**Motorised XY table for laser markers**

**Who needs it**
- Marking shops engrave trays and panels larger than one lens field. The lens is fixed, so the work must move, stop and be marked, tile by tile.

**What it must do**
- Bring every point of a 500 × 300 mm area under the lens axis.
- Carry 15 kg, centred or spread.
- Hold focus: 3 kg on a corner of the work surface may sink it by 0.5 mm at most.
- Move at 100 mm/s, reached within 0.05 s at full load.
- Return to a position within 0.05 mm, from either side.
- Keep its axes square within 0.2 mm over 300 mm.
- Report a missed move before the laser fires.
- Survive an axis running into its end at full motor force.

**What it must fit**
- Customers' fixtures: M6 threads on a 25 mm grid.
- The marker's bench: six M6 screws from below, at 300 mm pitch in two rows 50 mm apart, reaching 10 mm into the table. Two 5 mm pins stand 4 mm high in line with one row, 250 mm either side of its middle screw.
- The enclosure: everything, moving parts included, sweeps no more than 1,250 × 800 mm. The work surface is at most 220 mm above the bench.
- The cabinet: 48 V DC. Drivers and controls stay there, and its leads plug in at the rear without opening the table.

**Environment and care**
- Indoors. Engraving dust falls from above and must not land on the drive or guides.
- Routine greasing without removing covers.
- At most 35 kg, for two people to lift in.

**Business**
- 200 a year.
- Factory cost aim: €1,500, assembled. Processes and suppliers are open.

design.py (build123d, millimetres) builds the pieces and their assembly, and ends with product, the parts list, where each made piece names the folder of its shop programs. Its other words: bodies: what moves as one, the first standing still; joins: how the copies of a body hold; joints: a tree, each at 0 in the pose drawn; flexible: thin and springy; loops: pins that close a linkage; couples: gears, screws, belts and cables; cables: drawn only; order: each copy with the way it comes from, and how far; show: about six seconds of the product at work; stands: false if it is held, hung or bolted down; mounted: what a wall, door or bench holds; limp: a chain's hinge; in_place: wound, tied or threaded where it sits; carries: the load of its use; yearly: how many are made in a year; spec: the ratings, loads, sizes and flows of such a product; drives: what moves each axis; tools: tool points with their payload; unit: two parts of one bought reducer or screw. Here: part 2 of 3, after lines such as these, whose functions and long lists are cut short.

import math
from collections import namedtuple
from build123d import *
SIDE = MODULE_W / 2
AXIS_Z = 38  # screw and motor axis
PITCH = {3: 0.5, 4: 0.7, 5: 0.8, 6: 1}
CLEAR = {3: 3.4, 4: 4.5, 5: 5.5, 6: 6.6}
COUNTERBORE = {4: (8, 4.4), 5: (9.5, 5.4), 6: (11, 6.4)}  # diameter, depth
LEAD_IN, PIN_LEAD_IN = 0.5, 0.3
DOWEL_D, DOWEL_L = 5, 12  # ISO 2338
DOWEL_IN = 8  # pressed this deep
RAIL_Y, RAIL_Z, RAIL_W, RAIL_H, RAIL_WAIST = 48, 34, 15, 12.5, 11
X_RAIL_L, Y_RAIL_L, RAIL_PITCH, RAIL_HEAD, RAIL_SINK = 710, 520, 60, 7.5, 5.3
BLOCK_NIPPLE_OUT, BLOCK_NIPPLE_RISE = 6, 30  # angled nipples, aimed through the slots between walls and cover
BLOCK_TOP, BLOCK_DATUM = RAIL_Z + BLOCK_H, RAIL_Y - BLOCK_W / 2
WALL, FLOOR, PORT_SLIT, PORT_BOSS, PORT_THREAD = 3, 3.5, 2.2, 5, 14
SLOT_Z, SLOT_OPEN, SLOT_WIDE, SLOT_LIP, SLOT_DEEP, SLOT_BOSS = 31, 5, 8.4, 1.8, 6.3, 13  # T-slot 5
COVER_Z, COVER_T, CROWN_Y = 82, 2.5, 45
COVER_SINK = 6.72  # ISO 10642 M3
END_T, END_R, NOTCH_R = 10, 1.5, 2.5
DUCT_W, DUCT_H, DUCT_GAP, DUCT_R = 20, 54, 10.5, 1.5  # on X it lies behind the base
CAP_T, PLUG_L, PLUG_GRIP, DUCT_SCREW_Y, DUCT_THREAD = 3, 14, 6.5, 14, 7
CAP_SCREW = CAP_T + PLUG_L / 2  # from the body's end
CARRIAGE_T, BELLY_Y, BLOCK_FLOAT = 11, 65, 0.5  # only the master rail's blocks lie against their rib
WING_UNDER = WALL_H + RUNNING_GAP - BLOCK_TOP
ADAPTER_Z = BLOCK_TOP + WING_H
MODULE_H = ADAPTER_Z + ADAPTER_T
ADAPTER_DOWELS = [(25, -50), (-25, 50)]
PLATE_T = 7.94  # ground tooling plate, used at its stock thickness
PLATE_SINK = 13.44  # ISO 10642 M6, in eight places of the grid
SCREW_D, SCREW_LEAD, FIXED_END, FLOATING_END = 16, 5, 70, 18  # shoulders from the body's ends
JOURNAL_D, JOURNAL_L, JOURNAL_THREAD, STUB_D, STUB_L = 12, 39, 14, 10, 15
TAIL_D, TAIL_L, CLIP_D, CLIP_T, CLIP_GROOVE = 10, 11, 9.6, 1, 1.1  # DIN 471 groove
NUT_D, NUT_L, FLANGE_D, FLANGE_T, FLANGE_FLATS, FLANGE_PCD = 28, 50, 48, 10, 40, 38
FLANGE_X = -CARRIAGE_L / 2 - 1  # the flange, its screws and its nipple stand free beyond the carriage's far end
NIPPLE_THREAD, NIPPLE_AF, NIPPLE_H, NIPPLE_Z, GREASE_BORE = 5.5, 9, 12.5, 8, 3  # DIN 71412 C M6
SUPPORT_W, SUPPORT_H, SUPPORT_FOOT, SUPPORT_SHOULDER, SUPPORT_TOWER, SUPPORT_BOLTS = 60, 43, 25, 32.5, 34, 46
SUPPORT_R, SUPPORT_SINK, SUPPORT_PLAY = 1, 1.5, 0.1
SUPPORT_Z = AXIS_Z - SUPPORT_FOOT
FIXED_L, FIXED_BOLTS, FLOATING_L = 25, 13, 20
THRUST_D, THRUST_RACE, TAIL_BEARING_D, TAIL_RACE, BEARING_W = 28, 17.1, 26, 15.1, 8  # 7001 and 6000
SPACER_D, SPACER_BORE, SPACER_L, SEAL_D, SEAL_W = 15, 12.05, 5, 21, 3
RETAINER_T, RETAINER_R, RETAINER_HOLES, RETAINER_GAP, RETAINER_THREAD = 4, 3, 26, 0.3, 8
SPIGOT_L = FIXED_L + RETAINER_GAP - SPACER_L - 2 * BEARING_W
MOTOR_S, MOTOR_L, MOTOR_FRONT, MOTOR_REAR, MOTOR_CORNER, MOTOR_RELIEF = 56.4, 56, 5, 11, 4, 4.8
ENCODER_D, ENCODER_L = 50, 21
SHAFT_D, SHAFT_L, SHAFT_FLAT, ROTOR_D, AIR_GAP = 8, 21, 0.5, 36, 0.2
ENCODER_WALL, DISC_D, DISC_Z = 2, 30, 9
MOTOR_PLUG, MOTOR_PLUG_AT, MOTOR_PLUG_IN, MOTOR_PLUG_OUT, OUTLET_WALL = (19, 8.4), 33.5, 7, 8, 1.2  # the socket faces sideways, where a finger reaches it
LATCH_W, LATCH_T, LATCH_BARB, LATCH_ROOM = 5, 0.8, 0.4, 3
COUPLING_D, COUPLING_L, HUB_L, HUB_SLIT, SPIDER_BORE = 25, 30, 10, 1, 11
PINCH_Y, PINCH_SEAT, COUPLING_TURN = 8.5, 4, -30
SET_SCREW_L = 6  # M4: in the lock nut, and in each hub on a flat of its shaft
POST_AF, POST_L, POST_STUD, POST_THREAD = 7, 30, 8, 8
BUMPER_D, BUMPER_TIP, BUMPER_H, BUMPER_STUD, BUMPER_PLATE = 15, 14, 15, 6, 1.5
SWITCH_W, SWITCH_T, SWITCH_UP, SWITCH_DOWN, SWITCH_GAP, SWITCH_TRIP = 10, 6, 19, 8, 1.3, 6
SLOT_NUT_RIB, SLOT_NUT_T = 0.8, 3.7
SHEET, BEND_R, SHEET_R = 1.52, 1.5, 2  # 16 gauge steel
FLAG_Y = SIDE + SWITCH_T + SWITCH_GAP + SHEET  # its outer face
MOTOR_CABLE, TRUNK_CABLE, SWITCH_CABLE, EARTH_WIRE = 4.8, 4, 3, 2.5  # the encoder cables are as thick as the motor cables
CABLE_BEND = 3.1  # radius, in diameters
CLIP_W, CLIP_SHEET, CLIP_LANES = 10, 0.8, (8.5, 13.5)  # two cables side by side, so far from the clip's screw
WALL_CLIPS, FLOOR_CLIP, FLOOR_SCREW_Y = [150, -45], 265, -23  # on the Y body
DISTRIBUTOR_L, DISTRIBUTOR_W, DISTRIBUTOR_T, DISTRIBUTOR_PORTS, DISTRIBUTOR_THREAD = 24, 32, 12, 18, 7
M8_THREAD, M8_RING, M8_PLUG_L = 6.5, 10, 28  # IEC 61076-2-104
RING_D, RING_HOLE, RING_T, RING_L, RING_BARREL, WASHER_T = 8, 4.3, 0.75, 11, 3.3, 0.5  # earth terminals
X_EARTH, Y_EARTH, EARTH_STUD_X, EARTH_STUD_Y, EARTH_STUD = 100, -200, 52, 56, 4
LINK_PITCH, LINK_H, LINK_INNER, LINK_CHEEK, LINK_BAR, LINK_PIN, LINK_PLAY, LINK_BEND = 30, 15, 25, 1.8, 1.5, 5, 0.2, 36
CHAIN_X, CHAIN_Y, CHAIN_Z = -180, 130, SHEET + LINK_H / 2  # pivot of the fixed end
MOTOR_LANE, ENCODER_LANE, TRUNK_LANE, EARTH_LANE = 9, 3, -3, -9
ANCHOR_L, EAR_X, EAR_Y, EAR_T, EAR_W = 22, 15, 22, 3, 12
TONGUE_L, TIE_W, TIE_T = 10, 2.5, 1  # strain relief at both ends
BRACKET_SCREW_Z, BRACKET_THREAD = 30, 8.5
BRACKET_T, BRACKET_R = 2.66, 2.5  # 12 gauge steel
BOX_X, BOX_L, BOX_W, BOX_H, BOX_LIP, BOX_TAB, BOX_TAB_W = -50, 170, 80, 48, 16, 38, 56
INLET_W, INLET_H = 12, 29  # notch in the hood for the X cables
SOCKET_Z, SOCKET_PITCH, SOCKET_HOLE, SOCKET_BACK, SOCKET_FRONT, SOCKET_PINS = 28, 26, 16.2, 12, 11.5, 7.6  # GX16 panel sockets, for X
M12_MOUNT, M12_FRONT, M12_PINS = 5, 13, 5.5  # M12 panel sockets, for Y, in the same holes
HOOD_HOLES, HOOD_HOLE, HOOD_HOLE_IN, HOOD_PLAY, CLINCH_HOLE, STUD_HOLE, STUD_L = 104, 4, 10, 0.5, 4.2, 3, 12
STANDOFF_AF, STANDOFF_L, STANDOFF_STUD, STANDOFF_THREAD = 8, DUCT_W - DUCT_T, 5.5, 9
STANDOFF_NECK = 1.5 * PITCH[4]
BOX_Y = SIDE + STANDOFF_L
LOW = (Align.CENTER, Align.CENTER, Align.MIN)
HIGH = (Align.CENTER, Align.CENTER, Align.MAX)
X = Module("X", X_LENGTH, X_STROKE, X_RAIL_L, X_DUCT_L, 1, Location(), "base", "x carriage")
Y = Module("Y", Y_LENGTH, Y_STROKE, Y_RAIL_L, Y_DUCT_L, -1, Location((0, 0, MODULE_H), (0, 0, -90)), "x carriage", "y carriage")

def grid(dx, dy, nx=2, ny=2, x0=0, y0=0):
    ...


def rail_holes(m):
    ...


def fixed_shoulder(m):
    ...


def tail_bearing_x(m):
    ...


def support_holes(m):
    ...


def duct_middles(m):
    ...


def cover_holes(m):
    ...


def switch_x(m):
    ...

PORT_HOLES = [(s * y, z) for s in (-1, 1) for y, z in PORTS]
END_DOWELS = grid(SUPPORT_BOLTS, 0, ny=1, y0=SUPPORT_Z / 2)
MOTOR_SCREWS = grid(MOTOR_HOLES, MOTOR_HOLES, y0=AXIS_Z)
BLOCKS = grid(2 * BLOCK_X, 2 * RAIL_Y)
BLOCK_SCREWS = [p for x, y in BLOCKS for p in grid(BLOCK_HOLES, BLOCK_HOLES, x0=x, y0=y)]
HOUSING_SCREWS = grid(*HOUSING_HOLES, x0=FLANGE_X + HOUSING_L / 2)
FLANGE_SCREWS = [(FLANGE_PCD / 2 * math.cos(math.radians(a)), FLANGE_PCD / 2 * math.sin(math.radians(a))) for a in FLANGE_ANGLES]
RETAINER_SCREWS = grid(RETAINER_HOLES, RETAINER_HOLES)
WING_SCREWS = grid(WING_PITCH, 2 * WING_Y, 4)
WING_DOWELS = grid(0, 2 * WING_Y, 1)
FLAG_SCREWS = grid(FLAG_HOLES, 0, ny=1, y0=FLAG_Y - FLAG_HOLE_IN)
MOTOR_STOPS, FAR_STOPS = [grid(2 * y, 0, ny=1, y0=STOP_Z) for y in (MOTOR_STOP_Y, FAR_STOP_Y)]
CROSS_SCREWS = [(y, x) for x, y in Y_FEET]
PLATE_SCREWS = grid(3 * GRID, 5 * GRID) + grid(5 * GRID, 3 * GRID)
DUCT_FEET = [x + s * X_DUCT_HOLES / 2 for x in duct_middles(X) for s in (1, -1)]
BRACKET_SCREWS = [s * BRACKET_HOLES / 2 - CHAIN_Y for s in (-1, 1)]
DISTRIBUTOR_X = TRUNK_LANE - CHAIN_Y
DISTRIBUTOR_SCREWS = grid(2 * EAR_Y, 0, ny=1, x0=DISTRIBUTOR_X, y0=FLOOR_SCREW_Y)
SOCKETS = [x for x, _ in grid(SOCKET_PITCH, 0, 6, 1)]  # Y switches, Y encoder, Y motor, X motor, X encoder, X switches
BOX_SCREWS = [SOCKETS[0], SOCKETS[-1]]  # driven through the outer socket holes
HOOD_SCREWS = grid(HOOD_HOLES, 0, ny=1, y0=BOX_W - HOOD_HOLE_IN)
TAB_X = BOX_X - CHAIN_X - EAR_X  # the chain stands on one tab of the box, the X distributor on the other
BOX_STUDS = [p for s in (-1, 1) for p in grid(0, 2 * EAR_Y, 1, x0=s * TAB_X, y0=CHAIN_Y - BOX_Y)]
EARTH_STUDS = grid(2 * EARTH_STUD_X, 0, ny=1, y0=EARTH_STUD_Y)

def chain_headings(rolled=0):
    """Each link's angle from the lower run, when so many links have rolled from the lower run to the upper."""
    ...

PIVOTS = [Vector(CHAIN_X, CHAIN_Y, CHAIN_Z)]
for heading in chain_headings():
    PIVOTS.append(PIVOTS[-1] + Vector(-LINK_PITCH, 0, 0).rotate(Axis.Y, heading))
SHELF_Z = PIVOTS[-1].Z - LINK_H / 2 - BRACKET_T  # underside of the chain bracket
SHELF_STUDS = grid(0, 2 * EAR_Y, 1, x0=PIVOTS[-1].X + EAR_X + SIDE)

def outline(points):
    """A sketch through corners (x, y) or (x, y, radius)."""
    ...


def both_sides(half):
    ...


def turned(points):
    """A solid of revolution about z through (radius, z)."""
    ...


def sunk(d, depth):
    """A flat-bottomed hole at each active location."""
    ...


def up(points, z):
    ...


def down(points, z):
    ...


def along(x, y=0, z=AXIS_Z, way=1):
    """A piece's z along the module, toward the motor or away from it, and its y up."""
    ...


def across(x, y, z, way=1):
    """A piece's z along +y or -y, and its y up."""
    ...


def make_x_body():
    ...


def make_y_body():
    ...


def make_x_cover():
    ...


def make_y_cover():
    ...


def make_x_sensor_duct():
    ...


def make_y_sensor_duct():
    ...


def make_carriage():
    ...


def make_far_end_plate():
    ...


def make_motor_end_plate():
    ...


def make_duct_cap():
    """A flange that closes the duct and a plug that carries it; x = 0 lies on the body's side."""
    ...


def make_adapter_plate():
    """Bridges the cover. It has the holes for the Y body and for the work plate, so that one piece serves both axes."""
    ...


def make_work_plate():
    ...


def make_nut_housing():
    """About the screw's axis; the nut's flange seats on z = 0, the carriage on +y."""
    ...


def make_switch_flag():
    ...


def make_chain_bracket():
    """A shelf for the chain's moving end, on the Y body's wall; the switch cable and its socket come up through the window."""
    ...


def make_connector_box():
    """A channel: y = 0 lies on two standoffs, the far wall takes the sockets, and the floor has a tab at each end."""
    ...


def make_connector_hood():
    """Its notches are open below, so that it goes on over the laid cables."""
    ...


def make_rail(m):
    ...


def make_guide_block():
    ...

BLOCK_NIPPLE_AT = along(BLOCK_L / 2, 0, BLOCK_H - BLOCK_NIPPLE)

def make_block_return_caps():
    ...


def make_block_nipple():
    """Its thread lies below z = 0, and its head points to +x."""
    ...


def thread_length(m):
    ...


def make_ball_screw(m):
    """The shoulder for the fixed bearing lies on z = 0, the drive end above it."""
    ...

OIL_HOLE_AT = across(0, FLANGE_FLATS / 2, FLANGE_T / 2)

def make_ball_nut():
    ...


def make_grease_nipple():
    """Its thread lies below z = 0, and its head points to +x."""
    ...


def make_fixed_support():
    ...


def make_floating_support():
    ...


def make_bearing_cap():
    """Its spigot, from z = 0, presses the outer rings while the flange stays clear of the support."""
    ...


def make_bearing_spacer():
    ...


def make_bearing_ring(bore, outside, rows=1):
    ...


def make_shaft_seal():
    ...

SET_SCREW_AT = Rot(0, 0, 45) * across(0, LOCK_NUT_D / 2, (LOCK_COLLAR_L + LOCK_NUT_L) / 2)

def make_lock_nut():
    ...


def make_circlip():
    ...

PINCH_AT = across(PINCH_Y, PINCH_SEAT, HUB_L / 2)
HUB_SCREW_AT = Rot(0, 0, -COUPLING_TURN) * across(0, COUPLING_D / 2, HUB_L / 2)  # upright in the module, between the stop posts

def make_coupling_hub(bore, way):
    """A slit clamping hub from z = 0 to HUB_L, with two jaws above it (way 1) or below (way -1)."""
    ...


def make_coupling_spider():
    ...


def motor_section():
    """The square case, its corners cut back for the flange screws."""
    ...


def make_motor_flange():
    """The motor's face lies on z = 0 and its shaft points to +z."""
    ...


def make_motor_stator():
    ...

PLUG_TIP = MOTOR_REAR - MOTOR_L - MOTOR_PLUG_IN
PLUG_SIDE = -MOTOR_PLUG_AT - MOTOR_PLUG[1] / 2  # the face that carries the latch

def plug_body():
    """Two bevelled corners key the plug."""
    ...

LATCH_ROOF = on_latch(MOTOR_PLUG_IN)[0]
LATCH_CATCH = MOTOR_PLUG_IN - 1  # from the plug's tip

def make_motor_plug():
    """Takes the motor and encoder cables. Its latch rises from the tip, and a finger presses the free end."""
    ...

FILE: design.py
def make_motor_rear_cap():
    """With the socket; the latch's barb catches in a window of its roof."""
    wall, way = OUTLET_WALL, LATCH_W + 0.4
    with BuildPart() as cap:
        with BuildSketch(Plane.XY.offset(PLUG_TIP - wall)):
            with Locations((0, PLUG_SIDE - wall)):
                RectangleRounded(MOTOR_PLUG[0] + 2 * wall, MOTOR_S / 2, 3, align=(Align.CENTER, Align.MIN))
            with Locations((0, LATCH_ROOF - wall)):
                RectangleRounded(way + 2 * wall, MOTOR_S / 2, 1, align=(Align.CENTER, Align.MIN))
        extrude(amount=MOTOR_PLUG_IN + wall)
        with BuildSketch(Plane.XY.offset(-MOTOR_L)):
            add(motor_section())
            Circle(SHAFT_D / 2 + 0.05, mode=Mode.SUBTRACT)
        extrude(amount=MOTOR_REAR)
        add(plug_body(), mode=Mode.SUBTRACT)
        with Locations((0, PLUG_SIDE, PLUG_TIP)):
            Box(way, 2 * (PLUG_SIDE - LATCH_ROOF), MOTOR_PLUG_IN, align=LOW, mode=Mode.SUBTRACT)
        with Locations((0, LATCH_ROOF, PLUG_TIP + LATCH_CATCH)):
            Box(way, 2 * wall, 3, align=HIGH, mode=Mode.SUBTRACT)
    return cap.part


def make_motor_encoder():
    """The round cap, with the fork that reads the disc."""
    with BuildPart() as cap:
        with Locations((0, 0, -MOTOR_L)):
            Cylinder(ENCODER_D / 2, ENCODER_L, align=HIGH)
            fillet(cap.edges().sort_by(Axis.Z)[0], 1)
            sunk(ENCODER_D - 2 * ENCODER_WALL, ENCODER_L - ENCODER_WALL)
        with Locations((0, -DISC_D / 2 - 2, -MOTOR_L - DISC_Z)):
            Box(12, 13, 9)
        with Locations((0, 0, -MOTOR_L - DISC_Z)):
            Cylinder(DISC_D / 2 + 1, 2.5, mode=Mode.SUBTRACT)
    return cap.part


def make_motor_rotor():
    with BuildPart() as rotor:
        with Locations((0, 0, SHAFT_L)):
            Cylinder(SHAFT_D / 2, SHAFT_L + MOTOR_L + DISC_Z + 2, align=HIGH)
        chamfer(rotor.edges().filter_by(GeomType.CIRCLE), LEAD_IN)
        with Locations((0, SHAFT_D - SHAFT_FLAT, SHAFT_L)):
            Box(SHAFT_D, SHAFT_D, STUB_L, align=HIGH, mode=Mode.SUBTRACT)
        with Locations((0, 0, -MOTOR_FRONT - AIR_GAP)):
            Cylinder(ROTOR_D / 2, MOTOR_L - MOTOR_FRONT - MOTOR_REAR - 2 * AIR_GAP, align=HIGH)
        with Locations((0, 0, -MOTOR_L - DISC_Z)):
            Cylinder(DISC_D / 2, 1)
    return rotor.part


# ---------------------------------------------------------------- Bought: stops, switches, chain, sockets
def make_bumper():
    with BuildPart() as bumper:
        Cone(BUMPER_D / 2, BUMPER_TIP / 2, BUMPER_H, align=LOW)
        fillet(bumper.edges().sort_by(Axis.Z)[-1], 1)
        Cylinder(BUMPER_D / 2 - 1, BUMPER_PLATE, align=LOW, mode=Mode.SUBTRACT)
    return bumper.part


def make_bumper_stud():
    with BuildPart() as stud:
        Cylinder(BUMPER_D / 2 - 1, BUMPER_PLATE, align=LOW)
        Cylinder(2, BUMPER_STUD, align=HIGH)
    return stud.part


def make_limit_switch():
    """About its screw; it senses near its upper end, and the lead leaves below."""
    with BuildPart() as switch:
        with BuildSketch():
            with Locations((0, (SWITCH_UP - SWITCH_DOWN) / 2)):
                RectangleRounded(SWITCH_W, SWITCH_UP + SWITCH_DOWN, 1)
            Circle(CLEAR[3] / 2, mode=Mode.SUBTRACT)
        extrude(amount=SWITCH_T)
        with GridLocations(SWITCH_W - 2, 0, 2, 1):  # two lugs clock it in the T-slot
            Box(2, SLOT_OPEN - 0.2, 0.8, align=HIGH)
        with Locations((0, SWITCH_UP - SWITCH_W / 2, SWITCH_T)):
            sunk(SWITCH_W - 3, 0.2)
    return switch.part


def make_slot_nut(size):
    with BuildPart() as nut:
        with BuildSketch(Plane.YZ):
            add(outline(both_sides([(2.7, -SLOT_NUT_T), (4, -2.4), (4, 0), (2.4, 0), (2.4, SLOT_NUT_RIB)])))
        extrude(amount=5.75, both=True)
        Hole(size / 2)
    return nut.part


def link_cheeks(outer):
    """A link's end at a pivot on the origin, the link lying toward +x: two inner cheeks with pins, or two outer ones with eyes."""
    with BuildPart() as cheeks:  # without the stops that are moulded between the cheeks
        for s in (-1, 1):
            face = Plane.XZ.offset(s * (LINK_INNER / 2 + outer * (LINK_CHEEK + LINK_PLAY)))
            with BuildSketch(face):
                Circle(LINK_H / 2)
                Rectangle(LINK_H / 2 + LINK_PLAY, LINK_H, align=(Align.MIN, Align.CENTER))
                if outer:
                    Circle((LINK_PIN + LINK_PLAY) / 2, mode=Mode.SUBTRACT)
            extrude(amount=s * LINK_CHEEK)
            if not outer:
                with BuildSketch(face):
                    Circle(LINK_PIN / 2)
                extrude(amount=s * (2 * LINK_CHEEK + LINK_PLAY))
    return cheeks.part


def link_frame(length, open_top=False):
    with BuildPart() as frame:
        with BuildSketch(Plane.YZ.offset(LINK_H / 2 + LINK_PLAY)):
            Rectangle(LINK_INNER + 4 * LINK_CHEEK + 2 * LINK_PLAY, LINK_H)
            Rectangle(LINK_INNER, LINK_H - 2 * LINK_BAR, mode=Mode.SUBTRACT)
            if open_top:
                Rectangle(LINK_INNER, LINK_H, align=(Align.CENTER, Align.MIN), mode=Mode.SUBTRACT)
        extrude(amount=length - LINK_H / 2 - LINK_PLAY)
    return frame.part


def make_chain_link():
    with BuildPart() as link:  # the outer bar swings open for the cables; drawn shut, without its hinge and catch
        add(link_frame(LINK_PITCH - LINK_H / 2 - LINK_PLAY))
        add(link_cheeks(False))
        with Locations(Location((LINK_PITCH, 0, 0), (0, 0, 180))):
            add(link_cheeks(True))
    return link.part


def make_chain_end(fixed):
    """The end link about its pivot, open on top, with two ears to bolt it down and a tongue that the cables are tied to."""
    root, bed, floor = ANCHOR_L - LINK_BAR, -MOTOR_CABLE / 2, -LINK_H / 2
    with BuildPart() as end:
        add(link_frame(ANCHOR_L, open_top=True))
        add(link_cheeks(fixed))
        with BuildSketch(Plane.XZ):
            add(outline([(root, floor), (root, bed, 1), (ANCHOR_L + TONGUE_L, bed), (ANCHOR_L + TONGUE_L, bed - LINK_BAR), (ANCHOR_L, bed - LINK_BAR), (ANCHOR_L, floor)]))
        extrude(amount=LINK_INNER / 2, both=True)
        with BuildSketch(Plane.XY.offset(-LINK_H / 2)):
            with Locations((EAR_X, 0)):
                SlotCenterToCenter(2 * EAR_Y, EAR_W, rotation=90)
                Rectangle(EAR_W, LINK_INNER, mode=Mode.SUBTRACT)
                with GridLocations(0, 2 * EAR_Y, 1, 2):
                    Circle(CLEAR[3] / 2 + 0.1, mode=Mode.SUBTRACT)
        extrude(amount=EAR_T)
    return end.part


def make_cable_tie():
    """Round the cables and the tongue of an end link."""
    side, under, top, middle = LINK_INNER / 2, -MOTOR_CABLE / 2 - LINK_BAR, MOTOR_CABLE / 2, ANCHOR_L + TONGUE_L / 2
    with BuildPart() as tie:
        with BuildSketch(Plane.YZ.offset(middle)):
            add(outline(both_sides([(side + TIE_T, under - TIE_T, TIE_T), (side + TIE_T, top + TIE_T, top + TIE_T)])))
            add(outline(both_sides([(side, under), (side, top, top)])), mode=Mode.SUBTRACT)
        extrude(amount=TIE_W / 2, both=True)
        with Locations((middle, 0, top)):
            Box(TIE_W + 2, 4.5, 3.5, align=LOW)
    return tie.part


def make_cable_clip():
    """About its screw; it holds two cables down on z = 0, toward -y."""
    t, high = CLIP_SHEET, MOTOR_CABLE
    near, far = high / 2 - CLIP_LANES[0], -high / 2 - CLIP_LANES[1]
    with BuildPart() as clip:
        with BuildSketch(Plane.YZ):
            add(outline([(CLIP_W / 2, 0), (CLIP_W / 2, t), (near + t, t, 0.5), (near + t, high + t, 2 + t), (far - t, high + t, 2 + t), (far - t, 0.3),
                         (far, 0.3), (far, high, 2), (near, high, 2), (near, 0, 0.5 + t)]))
        extrude(amount=CLIP_W / 2, both=True)
        Hole(CLEAR[4] / 2)
    return clip.part


SWITCH_PORTS = [along(DISTRIBUTOR_L / 2, s * DISTRIBUTOR_PORTS / 2, DISTRIBUTOR_T / 2) for s in (1, -1)]


def make_switch_distributor():
    """Two M8 sockets face +x, and the moulded-on trunk cable leaves toward -x."""
    with BuildPart() as block:
        with BuildSketch():
            SlotCenterToCenter(2 * EAR_Y, EAR_W, rotation=90)
            with GridLocations(0, 2 * EAR_Y, 1, 2):
                Circle(CLEAR[3] / 2 + 0.1, mode=Mode.SUBTRACT)
        extrude(amount=EAR_T)
        with BuildSketch():
            RectangleRounded(DISTRIBUTOR_L, DISTRIBUTOR_W, 1.5)
        extrude(amount=DISTRIBUTOR_T)
        with Locations(*SWITCH_PORTS):
            sunk(8, M8_THREAD + 1.5)
    return block.part


def make_switch_plug():
    """Moulded onto the switch's lead; its ring seats on z = 0."""
    ring, body = M8_RING / 2, M8_RING / 2 - 0.5  # without the three pins, whose pattern keys it
    return turned([(0, -M8_THREAD), (4 - LEAD_IN, -M8_THREAD), (4, LEAD_IN - M8_THREAD), (4, 0), (ring, 0), (ring, 7), (body, 7), (body, 20, 2), (2.5, M8_PLUG_L), (0, M8_PLUG_L)])


def make_earth_terminal():
    """About its screw; the wire leaves toward +x."""
    with BuildPart() as terminal:
        with BuildSketch():
            Circle(RING_D / 2)
            Rectangle(RING_L - 4, RING_BARREL - 0.5, align=(Align.MIN, Align.CENTER))
            Circle(RING_HOLE / 2, mode=Mode.SUBTRACT)
        extrude(amount=RING_T)
        with Locations(along(RING_L, 0, RING_BARREL / 2)):
            Cylinder(RING_BARREL / 2, 4.8, align=HIGH)
            sunk(RING_BARREL - 2 * RING_T, 3.5)
    return terminal.part


def make_toothed_washer():
    with BuildPart() as washer:  # pressed flat, without its teeth
        Cylinder(RING_D / 2, WASHER_T, align=LOW)
        Hole(RING_HOLE / 2)
    return washer.part


def make_socket(pins):
    """GX16: the flange lies behind the panel at z = 0, and the keyed plug comes from +z."""
    ring, length = min(pins, 6), SOCKET_BACK + SOCKET_FRONT - 2
    with BuildPart() as socket:
        add(turned([(0, -7.5), (8, -7.5), (8, -2.5), (9.5, -2.5), (9.5, 0), (8, 0), (8, SOCKET_FRONT), (6.6, SOCKET_FRONT), (6.6, 1), (0, 1)]))
        with Locations((0, 6.6, 1)):
            Box(2, 1.6, SOCKET_FRONT - 1, align=LOW)
        with Locations((0, 0, -SOCKET_BACK)):
            with PolarLocations(SOCKET_PINS / 2, ring, start_angle=90 + 180 / ring):
                Cylinder(0.75, length, align=LOW)
            if pins > ring:
                Cylinder(0.75, length, align=LOW)
    return socket.part


def make_m12_socket(pins):
    """M12, about the same flange; drawn without the key of its coding."""
    ring = pins - (pins > 4)
    with BuildPart() as socket:
        add(turned([(0, -7.5), (8, -7.5), (8, -2.5), (9.5, -2.5), (9.5, 0), (8, 0), (8, M12_MOUNT), (6, M12_MOUNT), (6, M12_FRONT), (4.4, M12_FRONT), (4.4, 4), (0, 4)]))
        with Locations((0, 0, -SOCKET_BACK)):
            for r, length in ((0.75, 5), (0.5, SOCKET_BACK + M12_FRONT - 2)):  # solder cups, pins
                with PolarLocations(M12_PINS / 2, ring, start_angle=90):
                    Cylinder(r, length, align=LOW)
                if pins > ring:
                    Cylinder(r, length, align=LOW)
    return socket.part


# ---------------------------------------------------------------- Bought: fasteners
CAP_HEAD = {3: (5.5, 2.5), 4: (7, 3), 5: (8.5, 4), 6: (10, 5)}  # ISO 4762: head, key
BUTTON_HEAD = {3: (5.7, 1.65, 2), 4: (7.6, 2.2, 2.5)}  # ISO 7380: head, height, key
SUNK_HEAD = {3: (COVER_SINK, 2), 6: (PLATE_SINK, 4)}  # ISO 10642: head, key


def socket_screw(size, length, head, key, depth):
    """A shank below a head given as (radius, z), with a hexagon socket in its top."""
    top, tip = head[-1][1], 0.6 * PITCH[size]
    with BuildPart() as screw:
        add(turned([(0, -length), (size / 2 - tip, -length), (size / 2, tip - length), *head, (0, top)]))
        with BuildSketch(Plane.XY.offset(top)):
            RegularPolygon(key / 2, 6, major_radius=False)
        extrude(amount=-depth, mode=Mode.SUBTRACT)
    return screw.part


def make_cap_screw(size, length):
    d, key = CAP_HEAD[size]
    return socket_screw(size, length, [(size / 2, 0), (d / 2, 0), (d / 2, 0.9 * size), (d / 2 - 0.1 * size, size)], key, 0.55 * size)


def make_button_screw(size, length):
    d, h, key = BUTTON_HEAD[size]
    return socket_screw(size, length, [(size / 2, 0), (d / 2, 0), (d / 2, 0.15 * h), (0.4 * d, 0.7 * h, size / 2), (0.22 * d, h)], key, 0.6 * h)


def make_sunk_screw(size, length):
    d, key = SUNK_HEAD[size]
    return socket_screw(size, length, [(size / 2, (size - d) / 2), (d / 2, 0)], key, 0.4 * size)


def make_set_screw():
    return socket_screw(4, SET_SCREW_L, [(2, 0)], 2, 2)


def make_dowel():
    with BuildPart() as dowel:
        Cylinder(DOWEL_D / 2, DOWEL_L, align=LOW)
        chamfer(dowel.edges().filter_by(GeomType.CIRCLE), LEAD_IN)
    return dowel.part


def make_nut(size, flats, height):
    with BuildPart() as nut:
        with BuildSketch():
            RegularPolygon(flats / 2, 6, major_radius=False)
            Circle(size / 2, mode=Mode.SUBTRACT)
        extrude(amount=height)
    return nut.part


def make_flange_nut():
    with BuildPart() as nut:
        add(make_nut(4, 7, 4.6))
        add(turned([(2, 0), (5, 0), (5, 0.8), (3, 1.7), (2, 1.7)]))
    return nut.part


def make_standoff(flats, length, stud, depth):
    with BuildPart() as standoff:
        Cylinder(0.59 * flats, length, align=LOW)
        chamfer(standoff.edges().filter_by(GeomType.CIRCLE), 0.08 * flats)
        with BuildSketch():
            RegularPolygon(flats / 2, 6, major_radius=False, rotation=30)
        extrude(amount=length, mode=Mode.INTERSECT)
        Cylinder(2 - 0.65 * PITCH[4], STANDOFF_NECK, align=HIGH)
        with Locations((0, 0, -STANDOFF_NECK)):
            Cylinder(2, stud - STANDOFF_NECK, align=HIGH)
        chamfer(standoff.edges().group_by(Axis.Z)[0], 0.6 * PITCH[4])
        with Locations((0, 0, length)):
            sunk(4, depth)
    return standoff.part


def make_clinch_nut():
    return turned([(1.5, -0.9), (CLINCH_HOLE / 2, -0.9), (CLINCH_HOLE / 2, 0), (3.15, 0), (3.15, 1.5), (1.5, 1.5)])


def make_clinch_stud(size):
    return turned([(0, 0), (size / 2, 0), (size / 2, STUD_L), (0, STUD_L)])


# ---------------------------------------------------------------- Where every copy sits
BOX_AT = Pos(BOX_X, BOX_Y, 0)


def lifted(places, z):
    return [p * Pos(0, 0, z) for p in places]


def distributor_at(m):
    """X: on the tab of the connector box. Y: under the body, its sockets toward the duct."""
    if m is X:
        return Pos(BOX_X + TAB_X, CHAIN_Y, SHEET)
    return Plane((DISTRIBUTOR_X, FLOOR_SCREW_Y, 0), x_dir=(0, 1, 0), z_dir=(0, 0, -1)).location


def earth_at(m):
    """A spot on the body that is left bare, with x the way that the wire leaves."""
    return across(X_EARTH, SIDE, SLOT_Z) * Rot(0, 0, -45) if m is X else across(Y_EARTH, -SIDE, BRACKET_SCREW_Z, -1)


def stud_terminals(m):
    """On the module's earth stud in the box: the wire from its body, and the wire to its motor socket."""
    stud, angles = (EARTH_STUDS[1], (-90, 180)) if m is X else (EARTH_STUDS[0], (-150, 0))
    return [BOX_AT * Location((*stud, SHEET + k * RING_T), (0, 0, angle)) for k, angle in enumerate(angles)]


def module_layout(m):
    """{body: {piece: places in the module's frame}}"""
    end, shoulder, tail, ways = m.length / 2, fixed_shoulder(m), tail_bearing_x(m), (1, -1)
    motor = [along(end + END_T, way=-1) * Rot(0, 0, -90 * m.plug_side)]
    thrust = [along(shoulder + SPACER_L)]
    outboard = shoulder + SPACER_L + 2 * BEARING_W
    hubs = [along(x) * Rot(0, 0, COUPLING_TURN) for x in (end - COUPLING_L, end - HUB_L)]
    nut = along(FLANGE_X, way=-1)
    stops = [along(w * end, y, z, -w) for w, pair in zip(ways, (MOTOR_STOPS, FAR_STOPS)) for y, z in pair]
    caps = [across(w * (end - CAP_SCREW), SIDE, SLOT_Z) for w in ways]
    switches = [across(w * switch_x(m), SIDE, SLOT_Z) for w in ways]
    blocks = [Location((x, y, RAIL_Z), (0, 0, 0 if x > 0 else 180)) for x, y in BLOCKS]
    nipples = [p * BLOCK_NIPPLE_AT * Rot(0, 0, BLOCK_NIPPLE_RISE if x * y > 0 else 180 - BLOCK_NIPPLE_RISE) for p, (x, y) in zip(blocks, BLOCKS)]
    return {
        m.fixed: {
            f"{m.name} body": [Location()],
            f"{m.name} cover": [Location()],
            f"{m.name} sensor duct": [Pos(x, SIDE, SLOT_Z) for x in duct_middles(m)],
            f"{m.name} rail": up(grid(0, 2 * RAIL_Y, 1), RAIL_Z),
            "Rail screw": up(rail_holes(m), RAIL_Z + RAIL_H - RAIL_SINK),
            "Motor end plate": [along(end, 0, 0)],
            "Far end plate": [along(-end, 0, 0, -1)],
            "End plate dowel": [along(end - DOWEL_IN, y, z) for y, z in END_DOWELS],
            "End plate screw": [along(w * (end + END_T - COUNTERBORE[5][1]), y, z, w) for w in ways for y, z in PORT_HOLES],
            "Cover screw": up(cover_holes(m), COVER_Z),
            "Fixed support": [along(shoulder)],
            "Floating support": [along(tail - FLOATING_L / 2)],
            "Support screw": up(support_holes(m), SUPPORT_Z + SUPPORT_SHOULDER - SUPPORT_SINK),
            "Thrust bearing outer ring": thrust,
            "Floating bearing outer ring": [along(tail - BEARING_W / 2)],
            "Bearing cap": [along(outboard)],
            "Bearing cap screw": [along(outboard + SPIGOT_L + RETAINER_T, y, AXIS_Z + z) for y, z in RETAINER_SCREWS],
            "Shaft seal": [along(shoulder + 1), along(outboard + 1 + SEAL_W, way=-1)],
            "Motor flange": motor,
            "Motor stator": motor,
            "Motor rear cap": motor,
            "Motor encoder": motor,
            "Motor plug": motor,
            "Motor screw": [along(end + END_T + MOTOR_FRONT, y, z) for y, z in MOTOR_SCREWS],
            "Stop post": stops,
            "Bumper": lifted(stops, POST_L),
            "Bumper stud": lifted(stops, POST_L),
            "Duct cap": [Plane((w * end, SIDE, SLOT_Z), x_dir=(0, 1, 0), z_dir=(-w, 0, 0)).location for w in ways],
            "Duct cap screw": lifted(caps, PLUG_GRIP),
            "Slot nut M4": lifted(caps, -SLOT_LIP),
            "Duct screw": [Pos(w * (end - CAP_SCREW), SIDE + DUCT_SCREW_Y, SLOT_Z + DUCT_H / 2) for w in ways],
            "Home and limit switch": switches,
            "Switch screw": lifted(switches, SWITCH_T),
            "Slot nut M3": lifted(switches, -SLOT_LIP),
            "Switch distributor": [distributor_at(m)],
            "Switch plug": [distributor_at(m) * port for port in SWITCH_PORTS],
            "Toothed washer": [earth_at(m)],
            "Earth terminal": lifted([earth_at(m)], WASHER_T),
            f"{m.name} earth screw": lifted([earth_at(m)], WASHER_T + RING_T),
        },
        f"{m.name.lower()} screw": {
            f"{m.name} ball screw": [along(shoulder)],
            "Bearing spacer": [along(shoulder), along(outboard)],
            "Thrust bearing inner ring": thrust,
            "Floating bearing inner ring": [along(tail - BEARING_W / 2)],
            "Circlip": [along(tail - BEARING_W / 2 - CLIP_T)],
            "Lock nut": [along(outboard + SPACER_L)],
            "Lock nut set screw": [along(outboard + SPACER_L) * SET_SCREW_AT],
            "Coupling screw hub": hubs[:1],
            "Coupling spider": lifted(hubs[:1], HUB_L),
            "Coupling motor hub": hubs[1:],
            "Coupling clamp screw": [hub * PINCH_AT for hub in hubs],
            "Coupling set screw": [hub * HUB_SCREW_AT * Pos(0, 0, d / 2 - SHAFT_FLAT + SET_SCREW_L - COUPLING_D / 2) for hub, d in zip(hubs, (STUB_D, SHAFT_D))],
            "Motor rotor": [along(end + END_T, way=-1)],  # its flat up, under the set screw
        },
        m.moving: {
            "Guide block": blocks,
            "Block return caps": blocks,
            "Block nipple": nipples,
            "Carriage": [Pos(0, 0, BLOCK_TOP)],
            "Block screw": up(BLOCK_SCREWS, BLOCK_TOP + CARRIAGE_T - COUNTERBORE[4][1]),
            "Nut housing": [nut],
            "Housing screw": up(HOUSING_SCREWS, BLOCK_TOP + CARRIAGE_T - COUNTERBORE[5][1]),
            f"{m.name} ball nut": [nut],
            "Nut flange screw": [nut * p for p in up(FLANGE_SCREWS, FLANGE_T)],
            "Grease nipple": [Location((FLANGE_X - FLANGE_T / 2, 0, AXIS_Z + FLANGE_FLATS / 2), (0, 0, 180))],
            "Switch flag": [Pos(0, FLAG_Y, BLOCK_TOP + WING_UNDER)],
            "Flag screw": down(FLAG_SCREWS, BLOCK_TOP + WING_UNDER - SHEET),
            "Wing dowel": up(WING_DOWELS, ADAPTER_Z - DOWEL_IN),
            "Adapter plate": [Pos(0, 0, ADAPTER_Z)],
            "Adapter screw, thread lock": up(WING_SCREWS, MODULE_H - COUNTERBORE[6][1]),
            "Adapter dowel": up(ADAPTER_DOWELS, MODULE_H - DOWEL_IN),
        },
    }


def link_body(k):
    """The body before pivot k of the chain."""
    return f"chain link {k}" if k else "base"


def table_layout():
    """{body: {piece: places}} for what belongs to neither module."""
    box, bracket = BOX_AT, Pos(-SIDE, CHAIN_Y, SHELF_Z)
    sockets = [box * across(x, BOX_W - SHEET, SOCKET_Z) for x in SOCKETS]
    standoffs = [across(x, SIDE, SLOT_Z) for x in [BOX_X + x for x in BOX_SCREWS] + DUCT_FEET]
    in_box, on_ducts = lifted(standoffs[:2], STANDOFF_L + SHEET), lifted(standoffs[2:], DUCT_W)
    x_clips = on_ducts[:2] + in_box[1:]
    y_clips = [Y.place * p for p in [Location((FLOOR_CLIP, FLOOR_SCREW_Y, 0), (0, 180, 0)), *[across(x, -SIDE, BRACKET_SCREW_Z, -1) for x in WALL_CLIPS]]]
    layout = {
        "base": {
            "Slot nut M4": lifted(standoffs + [across(X_EARTH, SIDE, SLOT_Z)], -SLOT_LIP),
            "Standoff": standoffs,
            "Standoff screw": on_ducts[2:],
            "Connector box": [box],
            "Box screw": in_box[:1] + lifted(in_box[1:], CLIP_SHEET),
            "Cable clip": x_clips,
            "Clip screw": lifted(x_clips[:2], CLIP_SHEET),
            "Earth stud": [box * p for p in up(EARTH_STUDS, 0)],
            "Earth terminal": stud_terminals(Y) + stud_terminals(X),
            "Earth nut": [box * p for p in up(EARTH_STUDS, SHEET + 2 * RING_T)],
            "Connector hood": [box],
            "Clinch nut": [box * p for p in down(HOOD_SCREWS, BOX_H - SHEET)],
            "Hood screw": [box * p for p in up(HOOD_SCREWS, BOX_H + SHEET)],
            "X switch socket": sockets[5:],
            "X encoder socket": sockets[4:5],
            "X motor socket": sockets[3:4],
            "Y motor socket": sockets[2:3],
            "Y encoder socket": sockets[1:2],
            "Y switch socket": sockets[:1],
            "X socket nut": lifted(sockets[3:], SHEET),
            "Y socket nut": lifted(sockets[:3], SHEET),
            "Chain fixed end": [Pos(PIVOTS[0])],
            "Cable tie": [Pos(PIVOTS[0])],
            "Clinch stud": [box * p for p in up(BOX_STUDS, 0)],
            "Chain nut": [box * p for p in up(BOX_STUDS[:2], SHEET + EAR_T)],
            "Distributor nut": [box * p for p in up(BOX_STUDS[2:], SHEET + EAR_T)],
        },
        "x carriage": {
            "Cross screw, thread lock": up(CROSS_SCREWS, MODULE_H + FLOOR),
            "Cable clip": y_clips,
            "Clip screw": lifted(y_clips, CLIP_SHEET),
            "Distributor screw": [Y.place * p for p in down(DISTRIBUTOR_SCREWS, -EAR_T)],
            "Chain bracket": [bracket],
            "Bracket screw": [Y.place * across(x, -SIDE - BRACKET_T, BRACKET_SCREW_Z, -1) for x in BRACKET_SCREWS],
            "Chain moving end": [Pos(PIVOTS[-1])],
            "Cable tie": [Pos(PIVOTS[-1])],
            "Clinch stud": [bracket * p for p in up(SHELF_STUDS, 0)],
            "Chain nut": [bracket * p for p in up(SHELF_STUDS, BRACKET_T + EAR_T)],
        },
        "y carriage": {
            "Work plate": [Pos(0, 0, 2 * MODULE_H)],
            "Plate screw": up(PLATE_SCREWS, 2 * MODULE_H + PLATE_T),
        },
    }
    for k, heading in enumerate(chain_headings()):
        layout[link_body(k + 1)] = {"Chain link": [Pos(PIVOTS[k]) * Rot(0, 180 + heading, 0)]}
    return layout


Copy = namedtuple("Copy", "name piece owner body place")
COPIES = []
for owner, origin, layout in (("X", X.place, module_layout(X)), ("Y", Y.place, module_layout(Y)), ("table", Location(), table_layout())):
    for body_name, placed in layout.items():
        for piece_name, places in placed.items():
            for place in places:
                number = sum(c.piece == piece_name for c in COPIES) + 1
                COPIES.append(Copy(f"{piece_name}-{number}", piece_name, owner, body_name, origin * place))


def copies(piece, shape):
    return [c.place * shape for c in COPIES if c.piece == piece]


def names(owner, *pieces):
    return [c.name for piece in pieces for c in COPIES if c.piece == piece and c.owner == owner]


if __name__ == "__main__":
    assembly = Compound(children=[
        *copies("X body", make_x_body()),  # X body
        *copies("Y body", make_y_body()),  # Y body
        *copies("X cover", make_x_cover()),  # X cover
        *copies("Y cover", make_y_cover()),  # Y cover
        *copies("X sensor duct", make_x_sensor_duct()),  # X sensor duct
        *copies("Y sensor duct", make_y_sensor_duct()),  # Y sensor duct
        *copies("Duct cap", make_duct_cap()),  # Duct cap
        *copies("Motor end plate", make_motor_end_plate()),  # Motor end plate
        *copies("Far end plate", make_far_end_plate()),  # Far end plate
        *copies("Carriage", make_carriage()),  # Carriage
        *copies("Adapter plate", make_adapter_plate()),  # Adapter plate
        *copies("Work plate", make_work_plate()),  # Work plate
        *copies("Nut housing", make_nut_housing()),  # Nut housing
        *copies("Fixed support", make_fixed_support()),  # Fixed support
        *copies("Floating support", make_floating_support()),  # Floating support
        *copies("Bearing cap", make_bearing_cap()),  # Bearing cap
        *copies("Bearing spacer", make_bearing_spacer()),  # Bearing spacer
        *copies("Stop post", make_standoff(POST_AF, POST_L, POST_STUD, POST_THREAD)),  # Stop post
        *copies("Switch flag", make_switch_flag()),  # Switch flag
        *copies("Chain bracket", make_chain_bracket()),  # Chain bracket
        *copies("Connector box", make_connector_box()),  # Connector box
        *copies("Connector hood", make_connector_hood()),  # Connector hood
        *copies("X rail", make_rail(X)),  # X rail
        *copies("Y rail", make_rail(Y)),  # Y rail
        *copies("Guide block", make_guide_block()),  # Guide block
        *copies("Block return caps", make_block_return_caps()),  # Block return caps
        *copies("Block nipple", make_block_nipple()),  # Block nipple
        *copies("X ball screw", make_ball_screw(X)),  # X ball screw
        *copies("Y ball screw", make_ball_screw(Y)),  # Y ball screw
        *copies("X ball nut", make_ball_nut()),  # X ball nut
        *copies("Y ball nut", make_ball_nut()),  # Y ball nut
        *copies("Grease nipple", make_grease_nipple()),  # Grease nipple
        *copies("Thrust bearing inner ring", make_bearing_ring(JOURNAL_D, THRUST_RACE, 2)),  # Thrust bearing inner ring
        *copies("Thrust bearing outer ring", make_bearing_ring(THRUST_RACE + 0.6, THRUST_D, 2)),  # Thrust bearing outer ring
        *copies("Floating bearing inner ring", make_bearing_ring(TAIL_D, TAIL_RACE)),  # Floating bearing inner ring
        *copies("Floating bearing outer ring", make_bearing_ring(TAIL_RACE + 0.6, TAIL_BEARING_D)),  # Floating bearing outer ring
        *copies("Shaft seal", make_shaft_seal()),  # Shaft seal
        *copies("Lock nut", make_lock_nut()),  # Lock nut
        *copies("Lock nut set screw", make_set_screw()),  # Lock nut set screw
        *copies("Circlip", make_circlip()),  # Circlip
        *copies("Coupling screw hub", make_coupling_hub(STUB_D, 1)),  # Coupling screw hub
        *copies("Coupling motor hub", make_coupling_hub(SHAFT_D, -1)),  # Coupling motor hub
        *copies("Coupling spider", make_coupling_spider()),  # Coupling spider
        *copies("Motor flange", make_motor_flange()),  # Motor flange
        *copies("Motor stator", make_motor_stator()),  # Motor stator
        *copies("Motor rear cap", make_motor_rear_cap()),  # Motor rear cap
        *copies("Motor encoder", make_motor_encoder()),  # Motor encoder
        *copies("Motor rotor", make_motor_rotor()),  # Motor rotor
        *copies("Motor plug", make_motor_plug()),  # Motor plug
        *copies("Bumper", make_bumper()),  # Bumper
        *copies("Bumper stud", make_bumper_stud()),  # Bumper stud
        *copies("Home and limit switch", make_limit_switch()),  # Home and limit switch
        *copies("Chain link", make_chain_link()),  # Chain link
        *copies("Chain fixed end", make_chain_end(True)),  # Chain fixed end
        *copies("Chain moving end", make_chain_end(False)),  # Chain moving end
        *copies("Cable clip", make_cable_clip()),  # Cable clip
        *copies("Cable tie", make_cable_tie()),  # Cable tie
        *copies("Switch distributor", make_switch_distributor()),  # Switch distributor
        *copies("Switch plug", make_switch_plug()),  # Switch plug
        *copies("Earth terminal", make_earth_terminal()),  # Earth terminal
        *copies("Toothed washer", make_toothed_washer()),  # Toothed washer
        *copies("Earth stud", make_clinch_stud(EARTH_STUD)),  # Earth stud
        *copies("Earth nut", make_flange_nut()),  # Earth nut
        *copies("X motor socket", make_socket(5)),  # X motor socket
        *copies("X switch socket", make_socket(4)),  # X switch socket
        *copies("X encoder socket", make_socket(7)),  # X encoder socket
        *copies("Y motor socket", make_m12_socket(5)),  # Y motor socket
        *copies("Y switch socket", make_m12_socket(4)),  # Y switch socket
        *copies("Y encoder socket", make_m12_socket(8)),  # Y encoder socket
        *copies("X socket nut", make_nut(16, 18, 2)),  # X socket nut
        *copies("Y socket nut", make_nut(16, 19, 3)),  # Y socket nut
        *copies("Slot nut M3", make_slot_nut(3)),  # Slot nut M3
        *copies("Slot nut M4", make_slot_nut(4)),  # Slot nut M4
        *copies("Standoff", make_standoff(STANDOFF_AF, STANDOFF_L, STANDOFF_STUD, STANDOFF_THREAD)),  # Standoff
        *copies("Clinch nut", make_clinch_nut()),  # Clinch nut
        *copies("Clinch stud", make_clinch_stud(STUD_HOLE)),  # Clinch stud
        *copies("Chain nut", make_nut(3, 5.5, 4)),  # Chain nut
        *copies("Distributor nut", make_nut(3, 5.5, 4)),  # Distributor nut
        *copies("End plate dowel", make_dowel()),  # End plate dowel
        *copies("Wing dowel", make_dowel()),  # Wing dowel
        *copies("Adapter dowel", make_dowel()),  # Adapter dowel
        *copies("Bearing cap screw", make_cap_screw(3, 10)),  # Bearing cap screw
        *copies("Coupling clamp screw", make_cap_screw(3, 10)),  # Coupling clamp screw
        *copies("Coupling set screw", make_set_screw()),  # Coupling set screw
        *copies("Switch screw", make_cap_screw(3, 10)),  # Switch screw
        *copies("Block screw", make_cap_screw(4, 12)),  # Block screw
        *copies("Motor screw", make_cap_screw(4, 12)),  # Motor screw
        *copies("Duct cap screw", make_cap_screw(4, 12)),  # Duct cap screw
        *copies("Rail screw", make_cap_screw(4, 16)),  # Rail screw
        *copies("End plate screw", make_cap_screw(5, 16)),  # End plate screw

        *copies("Housing screw", make_cap_screw(5, 16)),  # Housing screw
        *copies("Nut flange screw", make_cap_screw(5, 20)),  # Nut flange screw
        *copies("Support screw", make_cap_screw(6, 40)),  # Support screw
        *copies("Cross screw, thread lock", make_cap_screw(6, 12)),  # Cross screw, thread lock
        *copies("Adapter screw, thread lock", make_cap_screw(6, 16)),  # Adapter screw, thread lock
        *copies("Plate screw", make_sunk_screw(6, 16)),  # Plate screw
        *copies("Flag screw", make_button_screw(3, 6)),  # Flag screw
        *copies("Hood screw", make_button_screw(3, 6)),  # Hood screw
        *copies("Duct screw", make_button_screw(3, 8)),  # Duct screw
        *copies("Cover screw", make_sunk_screw(3, 10)),  # Cover screw
        *copies("Box screw", make_button_screw(4, 10)),  # Box screw
        *copies("Bracket screw", make_button_screw(4, 8)),  # Bracket screw
        *copies("Clip screw", make_button_screw(4, 8)),  # Clip screw
        *copies("Standoff screw", make_button_screw(4, 8)),  # Standoff screw
        *copies("Distributor screw", make_button_screw(3, 8)),  # Distributor screw
        *copies("X earth screw", make_button_screw(4, 6)),  # X earth screw
        *copies("Y earth screw", make_button_screw(4, 8)),  # Y earth screw
    ])


# ---------------------------------------------------------------- The product
def spot(m, *point):
    """A point of a module in the table's frame."""
    return [round(v, 3) for v in (m.place * Pos(*point)).position]


def aim(place, *direction):
    return [round(v, 4) for v in (place * Pos(*direction)).position - place.position]


def thread(male, d, start, end, pitch=None):
    return {"male": male, "d": d, "pitch": pitch or PITCH[d], "from": list(start), "to": list(end)}


def thread_at(place, d, start, end, pitch=None):
    return thread(False, d, (place * Pos(0, 0, start)).position, (place * Pos(0, 0, end)).position, pitch)


def made(name, material, finish):
    return {name: {"folder": name.lower().replace(" ", "_"), "material": material, "finish": finish}}


def bought(what, material, finish, grams, *threads):
    return {"bought": what, "material": material, "finish": finish, "grams": grams, **({"threads": list(threads)} if threads else {})}


def standoff(flats, length, stud, depth, finish, grams):
    return bought(f"male-female hexagon standoff M4 x {length} + {stud}, {flats} across flats, brass", "brass", finish, grams,
                  thread(True, 4, (0, 0, -STANDOFF_NECK), (0, 0, -stud)), thread(False, 4, (0, 0, length), (0, 0, length - depth)))


def put(what, way, travel=100):
    return {"put": what, "from": way, "travel": travel}


def drive_in(what, travel=40):
    """Screws, nuts and dowels come along their own axis."""
    return put(what, aim(next(c.place for c in COPIES if c.name == what[0]), 0, 0, 1), travel)


ABOVE, BELOW = [0, 0, 1], [0, 0, -1]
RAIL_SET = "profile rail and carriage 15, low, 14.7 kN, rail cut to length"
MOTOR = "NEMA stepper motor 23, 56 x 56, D shaft 8, 1.2 N m, 2.8 A, closed loop with 1000-line encoder and 12-pin socket"
COUPLING = "clamping jaw coupling 25 x 30, bores 8 and 10, 5 N m, each hub also tapped M4 for a set screw"
FIXED_UNIT = "support unit BK12, sealed and preloaded, with two angular contact ball bearings 7001"
BUMPER = "polyurethane bumper with stud 15 x 15, M4 x 6, 90 Shore A"
CHAIN = "cable chain 12 x 25, pitch 30, radius 48, hinged outer bars, with end links"
RED = "#6e0a14 anodised"


def screw_set(m):
    what = f"ball screw and nut 16 x 5, thread {thread_length(m)} long, 13.5 kN, lightly preloaded by oversize balls, drive end with a flat"
    return {
        f"{m.name} ball screw": bought(what, "bearing steel", "bright steel", round(1.44 * thread_length(m) + 50), thread(True, SCREW_D, (0, 0, 0), (0, 0, -thread_length(m)), SCREW_LEAD),
                                       thread(True, JOURNAL_D, (0, 0, JOURNAL_L), (0, 0, JOURNAL_L - JOURNAL_THREAD), 1)),
        f"{m.name} ball nut": bought(what, "bearing steel", "grey steel", 220, thread(False, SCREW_D, (0, 0, FLANGE_T), (0, 0, FLANGE_T - NUT_L), SCREW_LEAD),
                                     thread_at(OIL_HOLE_AT, 6, 0, -NIPPLE_THREAD - 2)),
        f"{m.name} rail": bought(RAIL_SET, "bearing steel", "ground steel", round(1.2 * m.rail)),
    }


def module_joins(m):
    n = lambda *pieces: names(m.name, *pieces)
    pressed = [("End plate dowel", f"{m.name} body"), ("Wing dowel", "Carriage"), ("Adapter dowel", "Adapter plate")]
    return [*[[pin, *n(host), "press"] for piece, host in pressed for pin in n(piece)],
            [*n("Motor plug", "Motor rear cap"), "snap"],
            [*n("Coupling screw hub", f"{m.name} ball screw"), "clamp"],
            [*n("Coupling motor hub", "Motor rotor"), "clamp"]]


def table(*pieces):
    return names("table", *pieces)


def module_order(m):
    """From the bare body to the adapter plate."""
    n = lambda *pieces: names(m.name, *pieces)
    fore, aft, side = aim(m.place, 1, 0, 0), aim(m.place, -1, 0, 0), aim(m.place, 0, 1, 0)
    blocks, caps, nipples = n("Guide block"), n("Block return caps"), n("Block nipple")
    box_nuts, standoffs = (table("Slot nut M4"), [drive_in(table("Standoff"))]) if m is X else ([], [])
    return [
        put(n("Slot nut M4", "Slot nut M3") + box_nuts, fore, m.length),
        drive_in(n("End plate dowel")),
        put(n(f"{m.name} rail"), ABOVE),
        drive_in(n("Rail screw")),  # the second rail's are tightened later, one by one behind the moving carriage
        *[put([blocks[k], caps[k], nipples[k]], fore if x > 0 else aft, m.length / 2) for k, (x, y) in enumerate(BLOCKS)],
        put(n("Fixed support", "Thrust bearing outer ring", "Thrust bearing inner ring", "Bearing spacer", "Shaft seal", "Bearing cap", "Bearing cap screw"), ABOVE),
        drive_in(n("Support screw")[:4], 60),
        {"group": f"{m.name} carriage", "steps": [
            {"put": n("Carriage")}, drive_in(n("Wing dowel")), put(n("Switch flag"), BELOW), drive_in(n("Flag screw")),
            put(n("Nut housing"), BELOW), drive_in(n("Housing screw"))]},
        put([f"@{m.name} carriage"], ABOVE),
        drive_in(n("Block screw")),
        {"group": f"{m.name} screw unit", "steps": [
            {"put": n(f"{m.name} ball screw", f"{m.name} ball nut")},
            drive_in(n("Grease nipple"))]},  # with sealant, turned until it faces the far end
        put([f"@{m.name} screw unit"], aft, m.length),
        put(n("Lock nut"), fore),
        drive_in(n("Lock nut set screw")),  # with thread lock, like the screws of coupling, flag and chain bracket
        drive_in(n("Nut flange screw")),  # tightened from the open far end, with the carriage run up to the fixed support
        put(n("Floating bearing inner ring", "Floating bearing outer ring"), aft),
        put(n("Circlip"), aft, 20),
        put(n("Floating support"), aft),
        drive_in(n("Support screw")[4:], 60),  # tightened with the carriage run up to them
        put(n("Coupling screw hub", "Coupling spider", "Coupling motor hub"), fore),
        *[step for k, (plate, way) in enumerate((("Motor end plate", fore), ("Far end plate", aft))) for step in (
            {"group": f"{m.name} {plate.lower()}", "steps": [
                {"put": n(plate)}, drive_in(n("Stop post")[2 * k:2 * k + 2]), *[drive_in([n("Bumper")[j], n("Bumper stud")[j]]) for j in (2 * k, 2 * k + 1)]]},
            put([f"@{m.name} {plate.lower()}"], way),
            drive_in(n("End plate screw")[4 * k:4 * k + 4]))],
        put(n("Motor flange", "Motor stator", "Motor rear cap", "Motor encoder", "Motor rotor"), fore),
        drive_in(n("Motor screw"), 100),
        drive_in(n("Coupling clamp screw"), 60),
        drive_in(n("Coupling set screw"), 60),  # after the clamps, each on its shaft's flat
        {"put": n("Motor plug"), "path": [aim(m.place, -12, 0, 0), aim(m.place, 0, 60 * m.plug_side, 0)]},
        *[drive_in(n(piece)) for piece in ("Toothed washer", "Earth terminal", f"{m.name} earth screw")],
        put(n("Home and limit switch", "Duct cap"), side),
        drive_in(n("Switch screw", "Duct cap screw")),
        *standoffs,
        put(n(f"{m.name} sensor duct"), side),
        drive_in(n("Duct screw")),
        put(n(f"{m.name} cover"), ABOVE),
        drive_in(n("Cover screw")),
        {"group": f"{m.name} adapter", "steps": [{"put": n("Adapter plate")}, drive_in(n("Adapter dowel"))]},
        put([f"@{m.name} adapter"], ABOVE),
        drive_in(n("Adapter screw, thread lock")),
    ]


def laid(m, d, *corners):
    """Stations of a cable on a module's body: straight from corner to corner, and bent round each."""
    points = [Vector(p) for p in corners]
    ways = [(b - a).normalized() for a, b in zip(points, points[1:])]
    stations = [(points[0], ways[0])]
    for corner, before, after in zip(points[1:], ways, ways[1:]):
        leg = CABLE_BEND * d * math.tan(math.radians(before.get_angle(after) / 2))
        stations += [(corner - before * leg, before), (corner + after * leg, after)]
    return [[m.fixed, spot(m, *point), aim(m.place, *way)] for point, way in stations + [(points[-1], ways[-1])]]


PINS_Y = BOX_Y + BOX_W - SHEET - SOCKET_BACK
TONGUE_END = PIVOTS[-1].X + ANCHOR_L + TONGUE_L  # across the Y module


def to_socket(k, z=SOCKET_Z):
    return [(BOX_X + SOCKETS[k], PINS_Y - 7, z), (BOX_X + SOCKETS[k], PINS_Y, z)]


def to_tongue(lane):
    return [(lane - CHAIN_Y, y, PIVOTS[-1].Z - MODULE_H) for y in (TONGUE_END + 8, TONGUE_END)]


def from_terminal(place, straight=8):
    return [(place * Pos(x, 0, RING_BARREL / 2)).position for x in (RING_L, RING_L + straight)]


def through_chain(lane):
    """From the moving end, through the middle of each link, to the fixed end."""
    shift, stations = Vector(0, -lane, 0), []
    for k in range(len(PIVOTS) - 1, 0, -1):
        stations.append([link_body(k), list((PIVOTS[k] + PIVOTS[k - 1]) / 2 + shift), list((PIVOTS[k - 1] - PIVOTS[k]).normalized())])
    return [["x carriage", list(PIVOTS[-1] + shift + Vector(EAR_X, 0, 0)), [-1, 0, 0]], *stations, ["base", list(PIVOTS[0] + shift + Vector(EAR_X, 0, 0)), [1, 0, 0]]]


def chain_to_socket(d, lane, k):
    y = CHAIN_Y - lane
    return through_chain(lane) + laid(X, d, (BOX_X - BOX_L / 2, y, CHAIN_Z), (BOX_X + SOCKETS[k], y, CHAIN_Z), *to_socket(k))


def plug_end(m):
    return m.length / 2 + END_T + MOTOR_L - MOTOR_REAR - MOTOR_PLUG_OUT


def x_motor_run(clip_lane, k):
    """Round the end plate, and along the duct into the box."""
    shift, turn, wall = clip_lane - sum(CLIP_LANES) / 2, plug_end(X) - 17, SIDE + DUCT_W + MOTOR_CABLE / 2
    high, low, inside = AXIS_Z - 2 * shift, SLOT_Z - clip_lane, BOX_Y + SHEET + MOTOR_CABLE / 2
    return laid(X, MOTOR_CABLE, (plug_end(X), MOTOR_PLUG_AT, high), (turn, MOTOR_PLUG_AT, high), (turn, wall, low), (DUCT_FEET[1] - 40, wall, low),
                (BOX_X + TAB_X, inside, low), (BOX_X + SOCKETS[k], inside, low), *to_socket(k))


def y_motor_run(clip_lane, lane, k):
    """Down behind the motor, under the end plate, up onto the wall and along it into the chain."""
    shift, r = clip_lane - sum(CLIP_LANES) / 2, MOTOR_CABLE / 2
    turn, high, floor, wall = plug_end(Y) - 18 - shift, AXIS_Z + 2 * shift, FLOOR_SCREW_Y - sum(CLIP_LANES) + clip_lane, BRACKET_SCREW_Z - clip_lane
    return laid(Y, MOTOR_CABLE, (plug_end(Y), -MOTOR_PLUG_AT, high), (turn, -MOTOR_PLUG_AT, high), (turn, floor, -r), (FLOOR_CLIP - 20 - shift, floor, -r),
                (FLOOR_CLIP - 55 - 2 * shift, -SIDE - 3 * r, -2 * r), (WALL_CLIPS[0] + 25 - 2 * shift, -SIDE - r, wall), (WALL_CLIPS[1] - 15, -SIDE - r, wall),
                (lane - CHAIN_Y, -SIDE - 13 - shift, wall), *to_tongue(lane)) + chain_to_socket(MOTOR_CABLE, lane, k)


def switch_lead(m, way):
    """Down from the switch, along the duct and out of it to its plug."""
    x, y = way * switch_x(m), SIDE + SWITCH_T / 2
    plug = (distributor_at(m) * SWITCH_PORTS[way < 0] * Pos(0, 0, M8_PLUG_L)).position
    if m is X:
        z, turn = plug.Z, plug.X + 25 + 10 * way
        bends = [(turn, y + 5, z), (turn, plug.Y, z)]
    else:
        z = SLOT_Z - SWITCH_DOWN - 10
        bends = [(plug.X, y + 5, z), (plug.X, y + 5, plug.Z)]
    return laid(m, SWITCH_CABLE, (x, y, SLOT_Z - SWITCH_DOWN), (x, y, z), *bends, plug)


def trunk_run(m):
    start = (distributor_at(m) * Pos(-DISTRIBUTOR_L / 2, 0, DISTRIBUTOR_T / 2)).position
    if m is X:
        return laid(X, TRUNK_CABLE, start, (BOX_X + SOCKETS[5], start.Y, start.Z), *to_socket(5))
    return laid(Y, TRUNK_CABLE, start, (start.X, -SIDE - 10, start.Z), *to_tongue(TRUNK_LANE)) + chain_to_socket(TRUNK_CABLE, TRUNK_LANE, 0)


def earth_run(m):
    """From the body to its stud in the box."""
    body, stud = from_terminal(earth_at(m) * Pos(0, 0, WASHER_T), 16), from_terminal(stud_terminals(m)[0])[::-1]
    if m is X:
        y, z = BOX_Y + INLET_W / 2, body[1].Z
        return laid(X, EARTH_WIRE, *body, (BOX_X + TAB_X - 10, y, z), (stud[0].X, y, z), *stud)
    y = CHAIN_Y - EARTH_LANE
    return (laid(Y, EARTH_WIRE, body[0], body[0] + Vector(8, 0, 0), (-y, -SIDE - 20, BRACKET_SCREW_Z - 10), *to_tongue(EARTH_LANE)) + through_chain(EARTH_LANE)
            + laid(X, EARTH_WIRE, (CHAIN_X + ANCHOR_L + TONGUE_L, y, CHAIN_Z), (BOX_X - BOX_L / 2, y, CHAIN_Z), *stud))


def earth_link(m, k):
    """From the stud to the motor socket's fifth pin: the lowest on X, the middle one on Y, though Y's wire is drawn as low as X's."""
    start, pin = from_terminal(stud_terminals(m)[1]), to_socket(k, SOCKET_Z - SOCKET_PINS / 2)
    return laid(X, EARTH_WIRE, *start, (pin[0][0], PINS_Y - 16, start[0].Z), *pin)


def cable(d, colour, stations):
    return {"d": d, "finish": f"{colour} rubber", "through": stations}


def chain_bends(rolled):
    headings = [0] + chain_headings(rolled)
    return [b - a for a, b in zip(headings, headings[1:])]


def traverse(start, end):
    step = 1 if end > start else -1
    return [{"move": {"x": 2 * LINK_PITCH * rolled, **{f"chain {k + 1}": chain_bends(rolled)[k] - chain_bends(0)[k] for k in range(1, len(PIVOTS) - 3)}},
             "seconds": 0.3, "steady": True} for rolled in range(start + step, end + step, step)]


product = {
    "name": "Motorized XY table for laser marking, 500 x 300",
    "yearly": 200,
    "pieces": {
        **made("X body", "aluminium 6063-T6", "aluminium"),
        **made("Y body", "aluminium 6063-T6", "aluminium"),
        **made("X cover", "aluminium 6063-T6", "aluminium"),
        **made("Y cover", "aluminium 6063-T6", "aluminium"),
        **made("X sensor duct", "aluminium 6063-T6", "aluminium"),
        **made("Y sensor duct", "aluminium 6063-T6", "aluminium"),
        **made("Duct cap", "aluminium 6061-T6", RED),
        **made("Motor end plate", "aluminium 6061-T6", RED),
        **made("Far end plate", "aluminium 6061-T6", RED),
        **made("Carriage", "aluminium 6061-T6", "aluminium"),
        **made("Adapter plate", "aluminium 6061-T6", "aluminium"),
        **made("Work plate", "aluminium 6061-T6", "aluminium"),
        **made("Nut housing", "aluminium 6061-T6", "aluminium"),
        **made("Switch flag", "steel DC01", "zinc steel"),
        **made("Chain bracket", "mild steel S235", "zinc steel"),
        **made("Connector box", "steel DC01", "zinc steel"),
        **made("Connector hood", "steel DC01", "zinc steel"),
        **screw_set(X),
        **screw_set(Y),
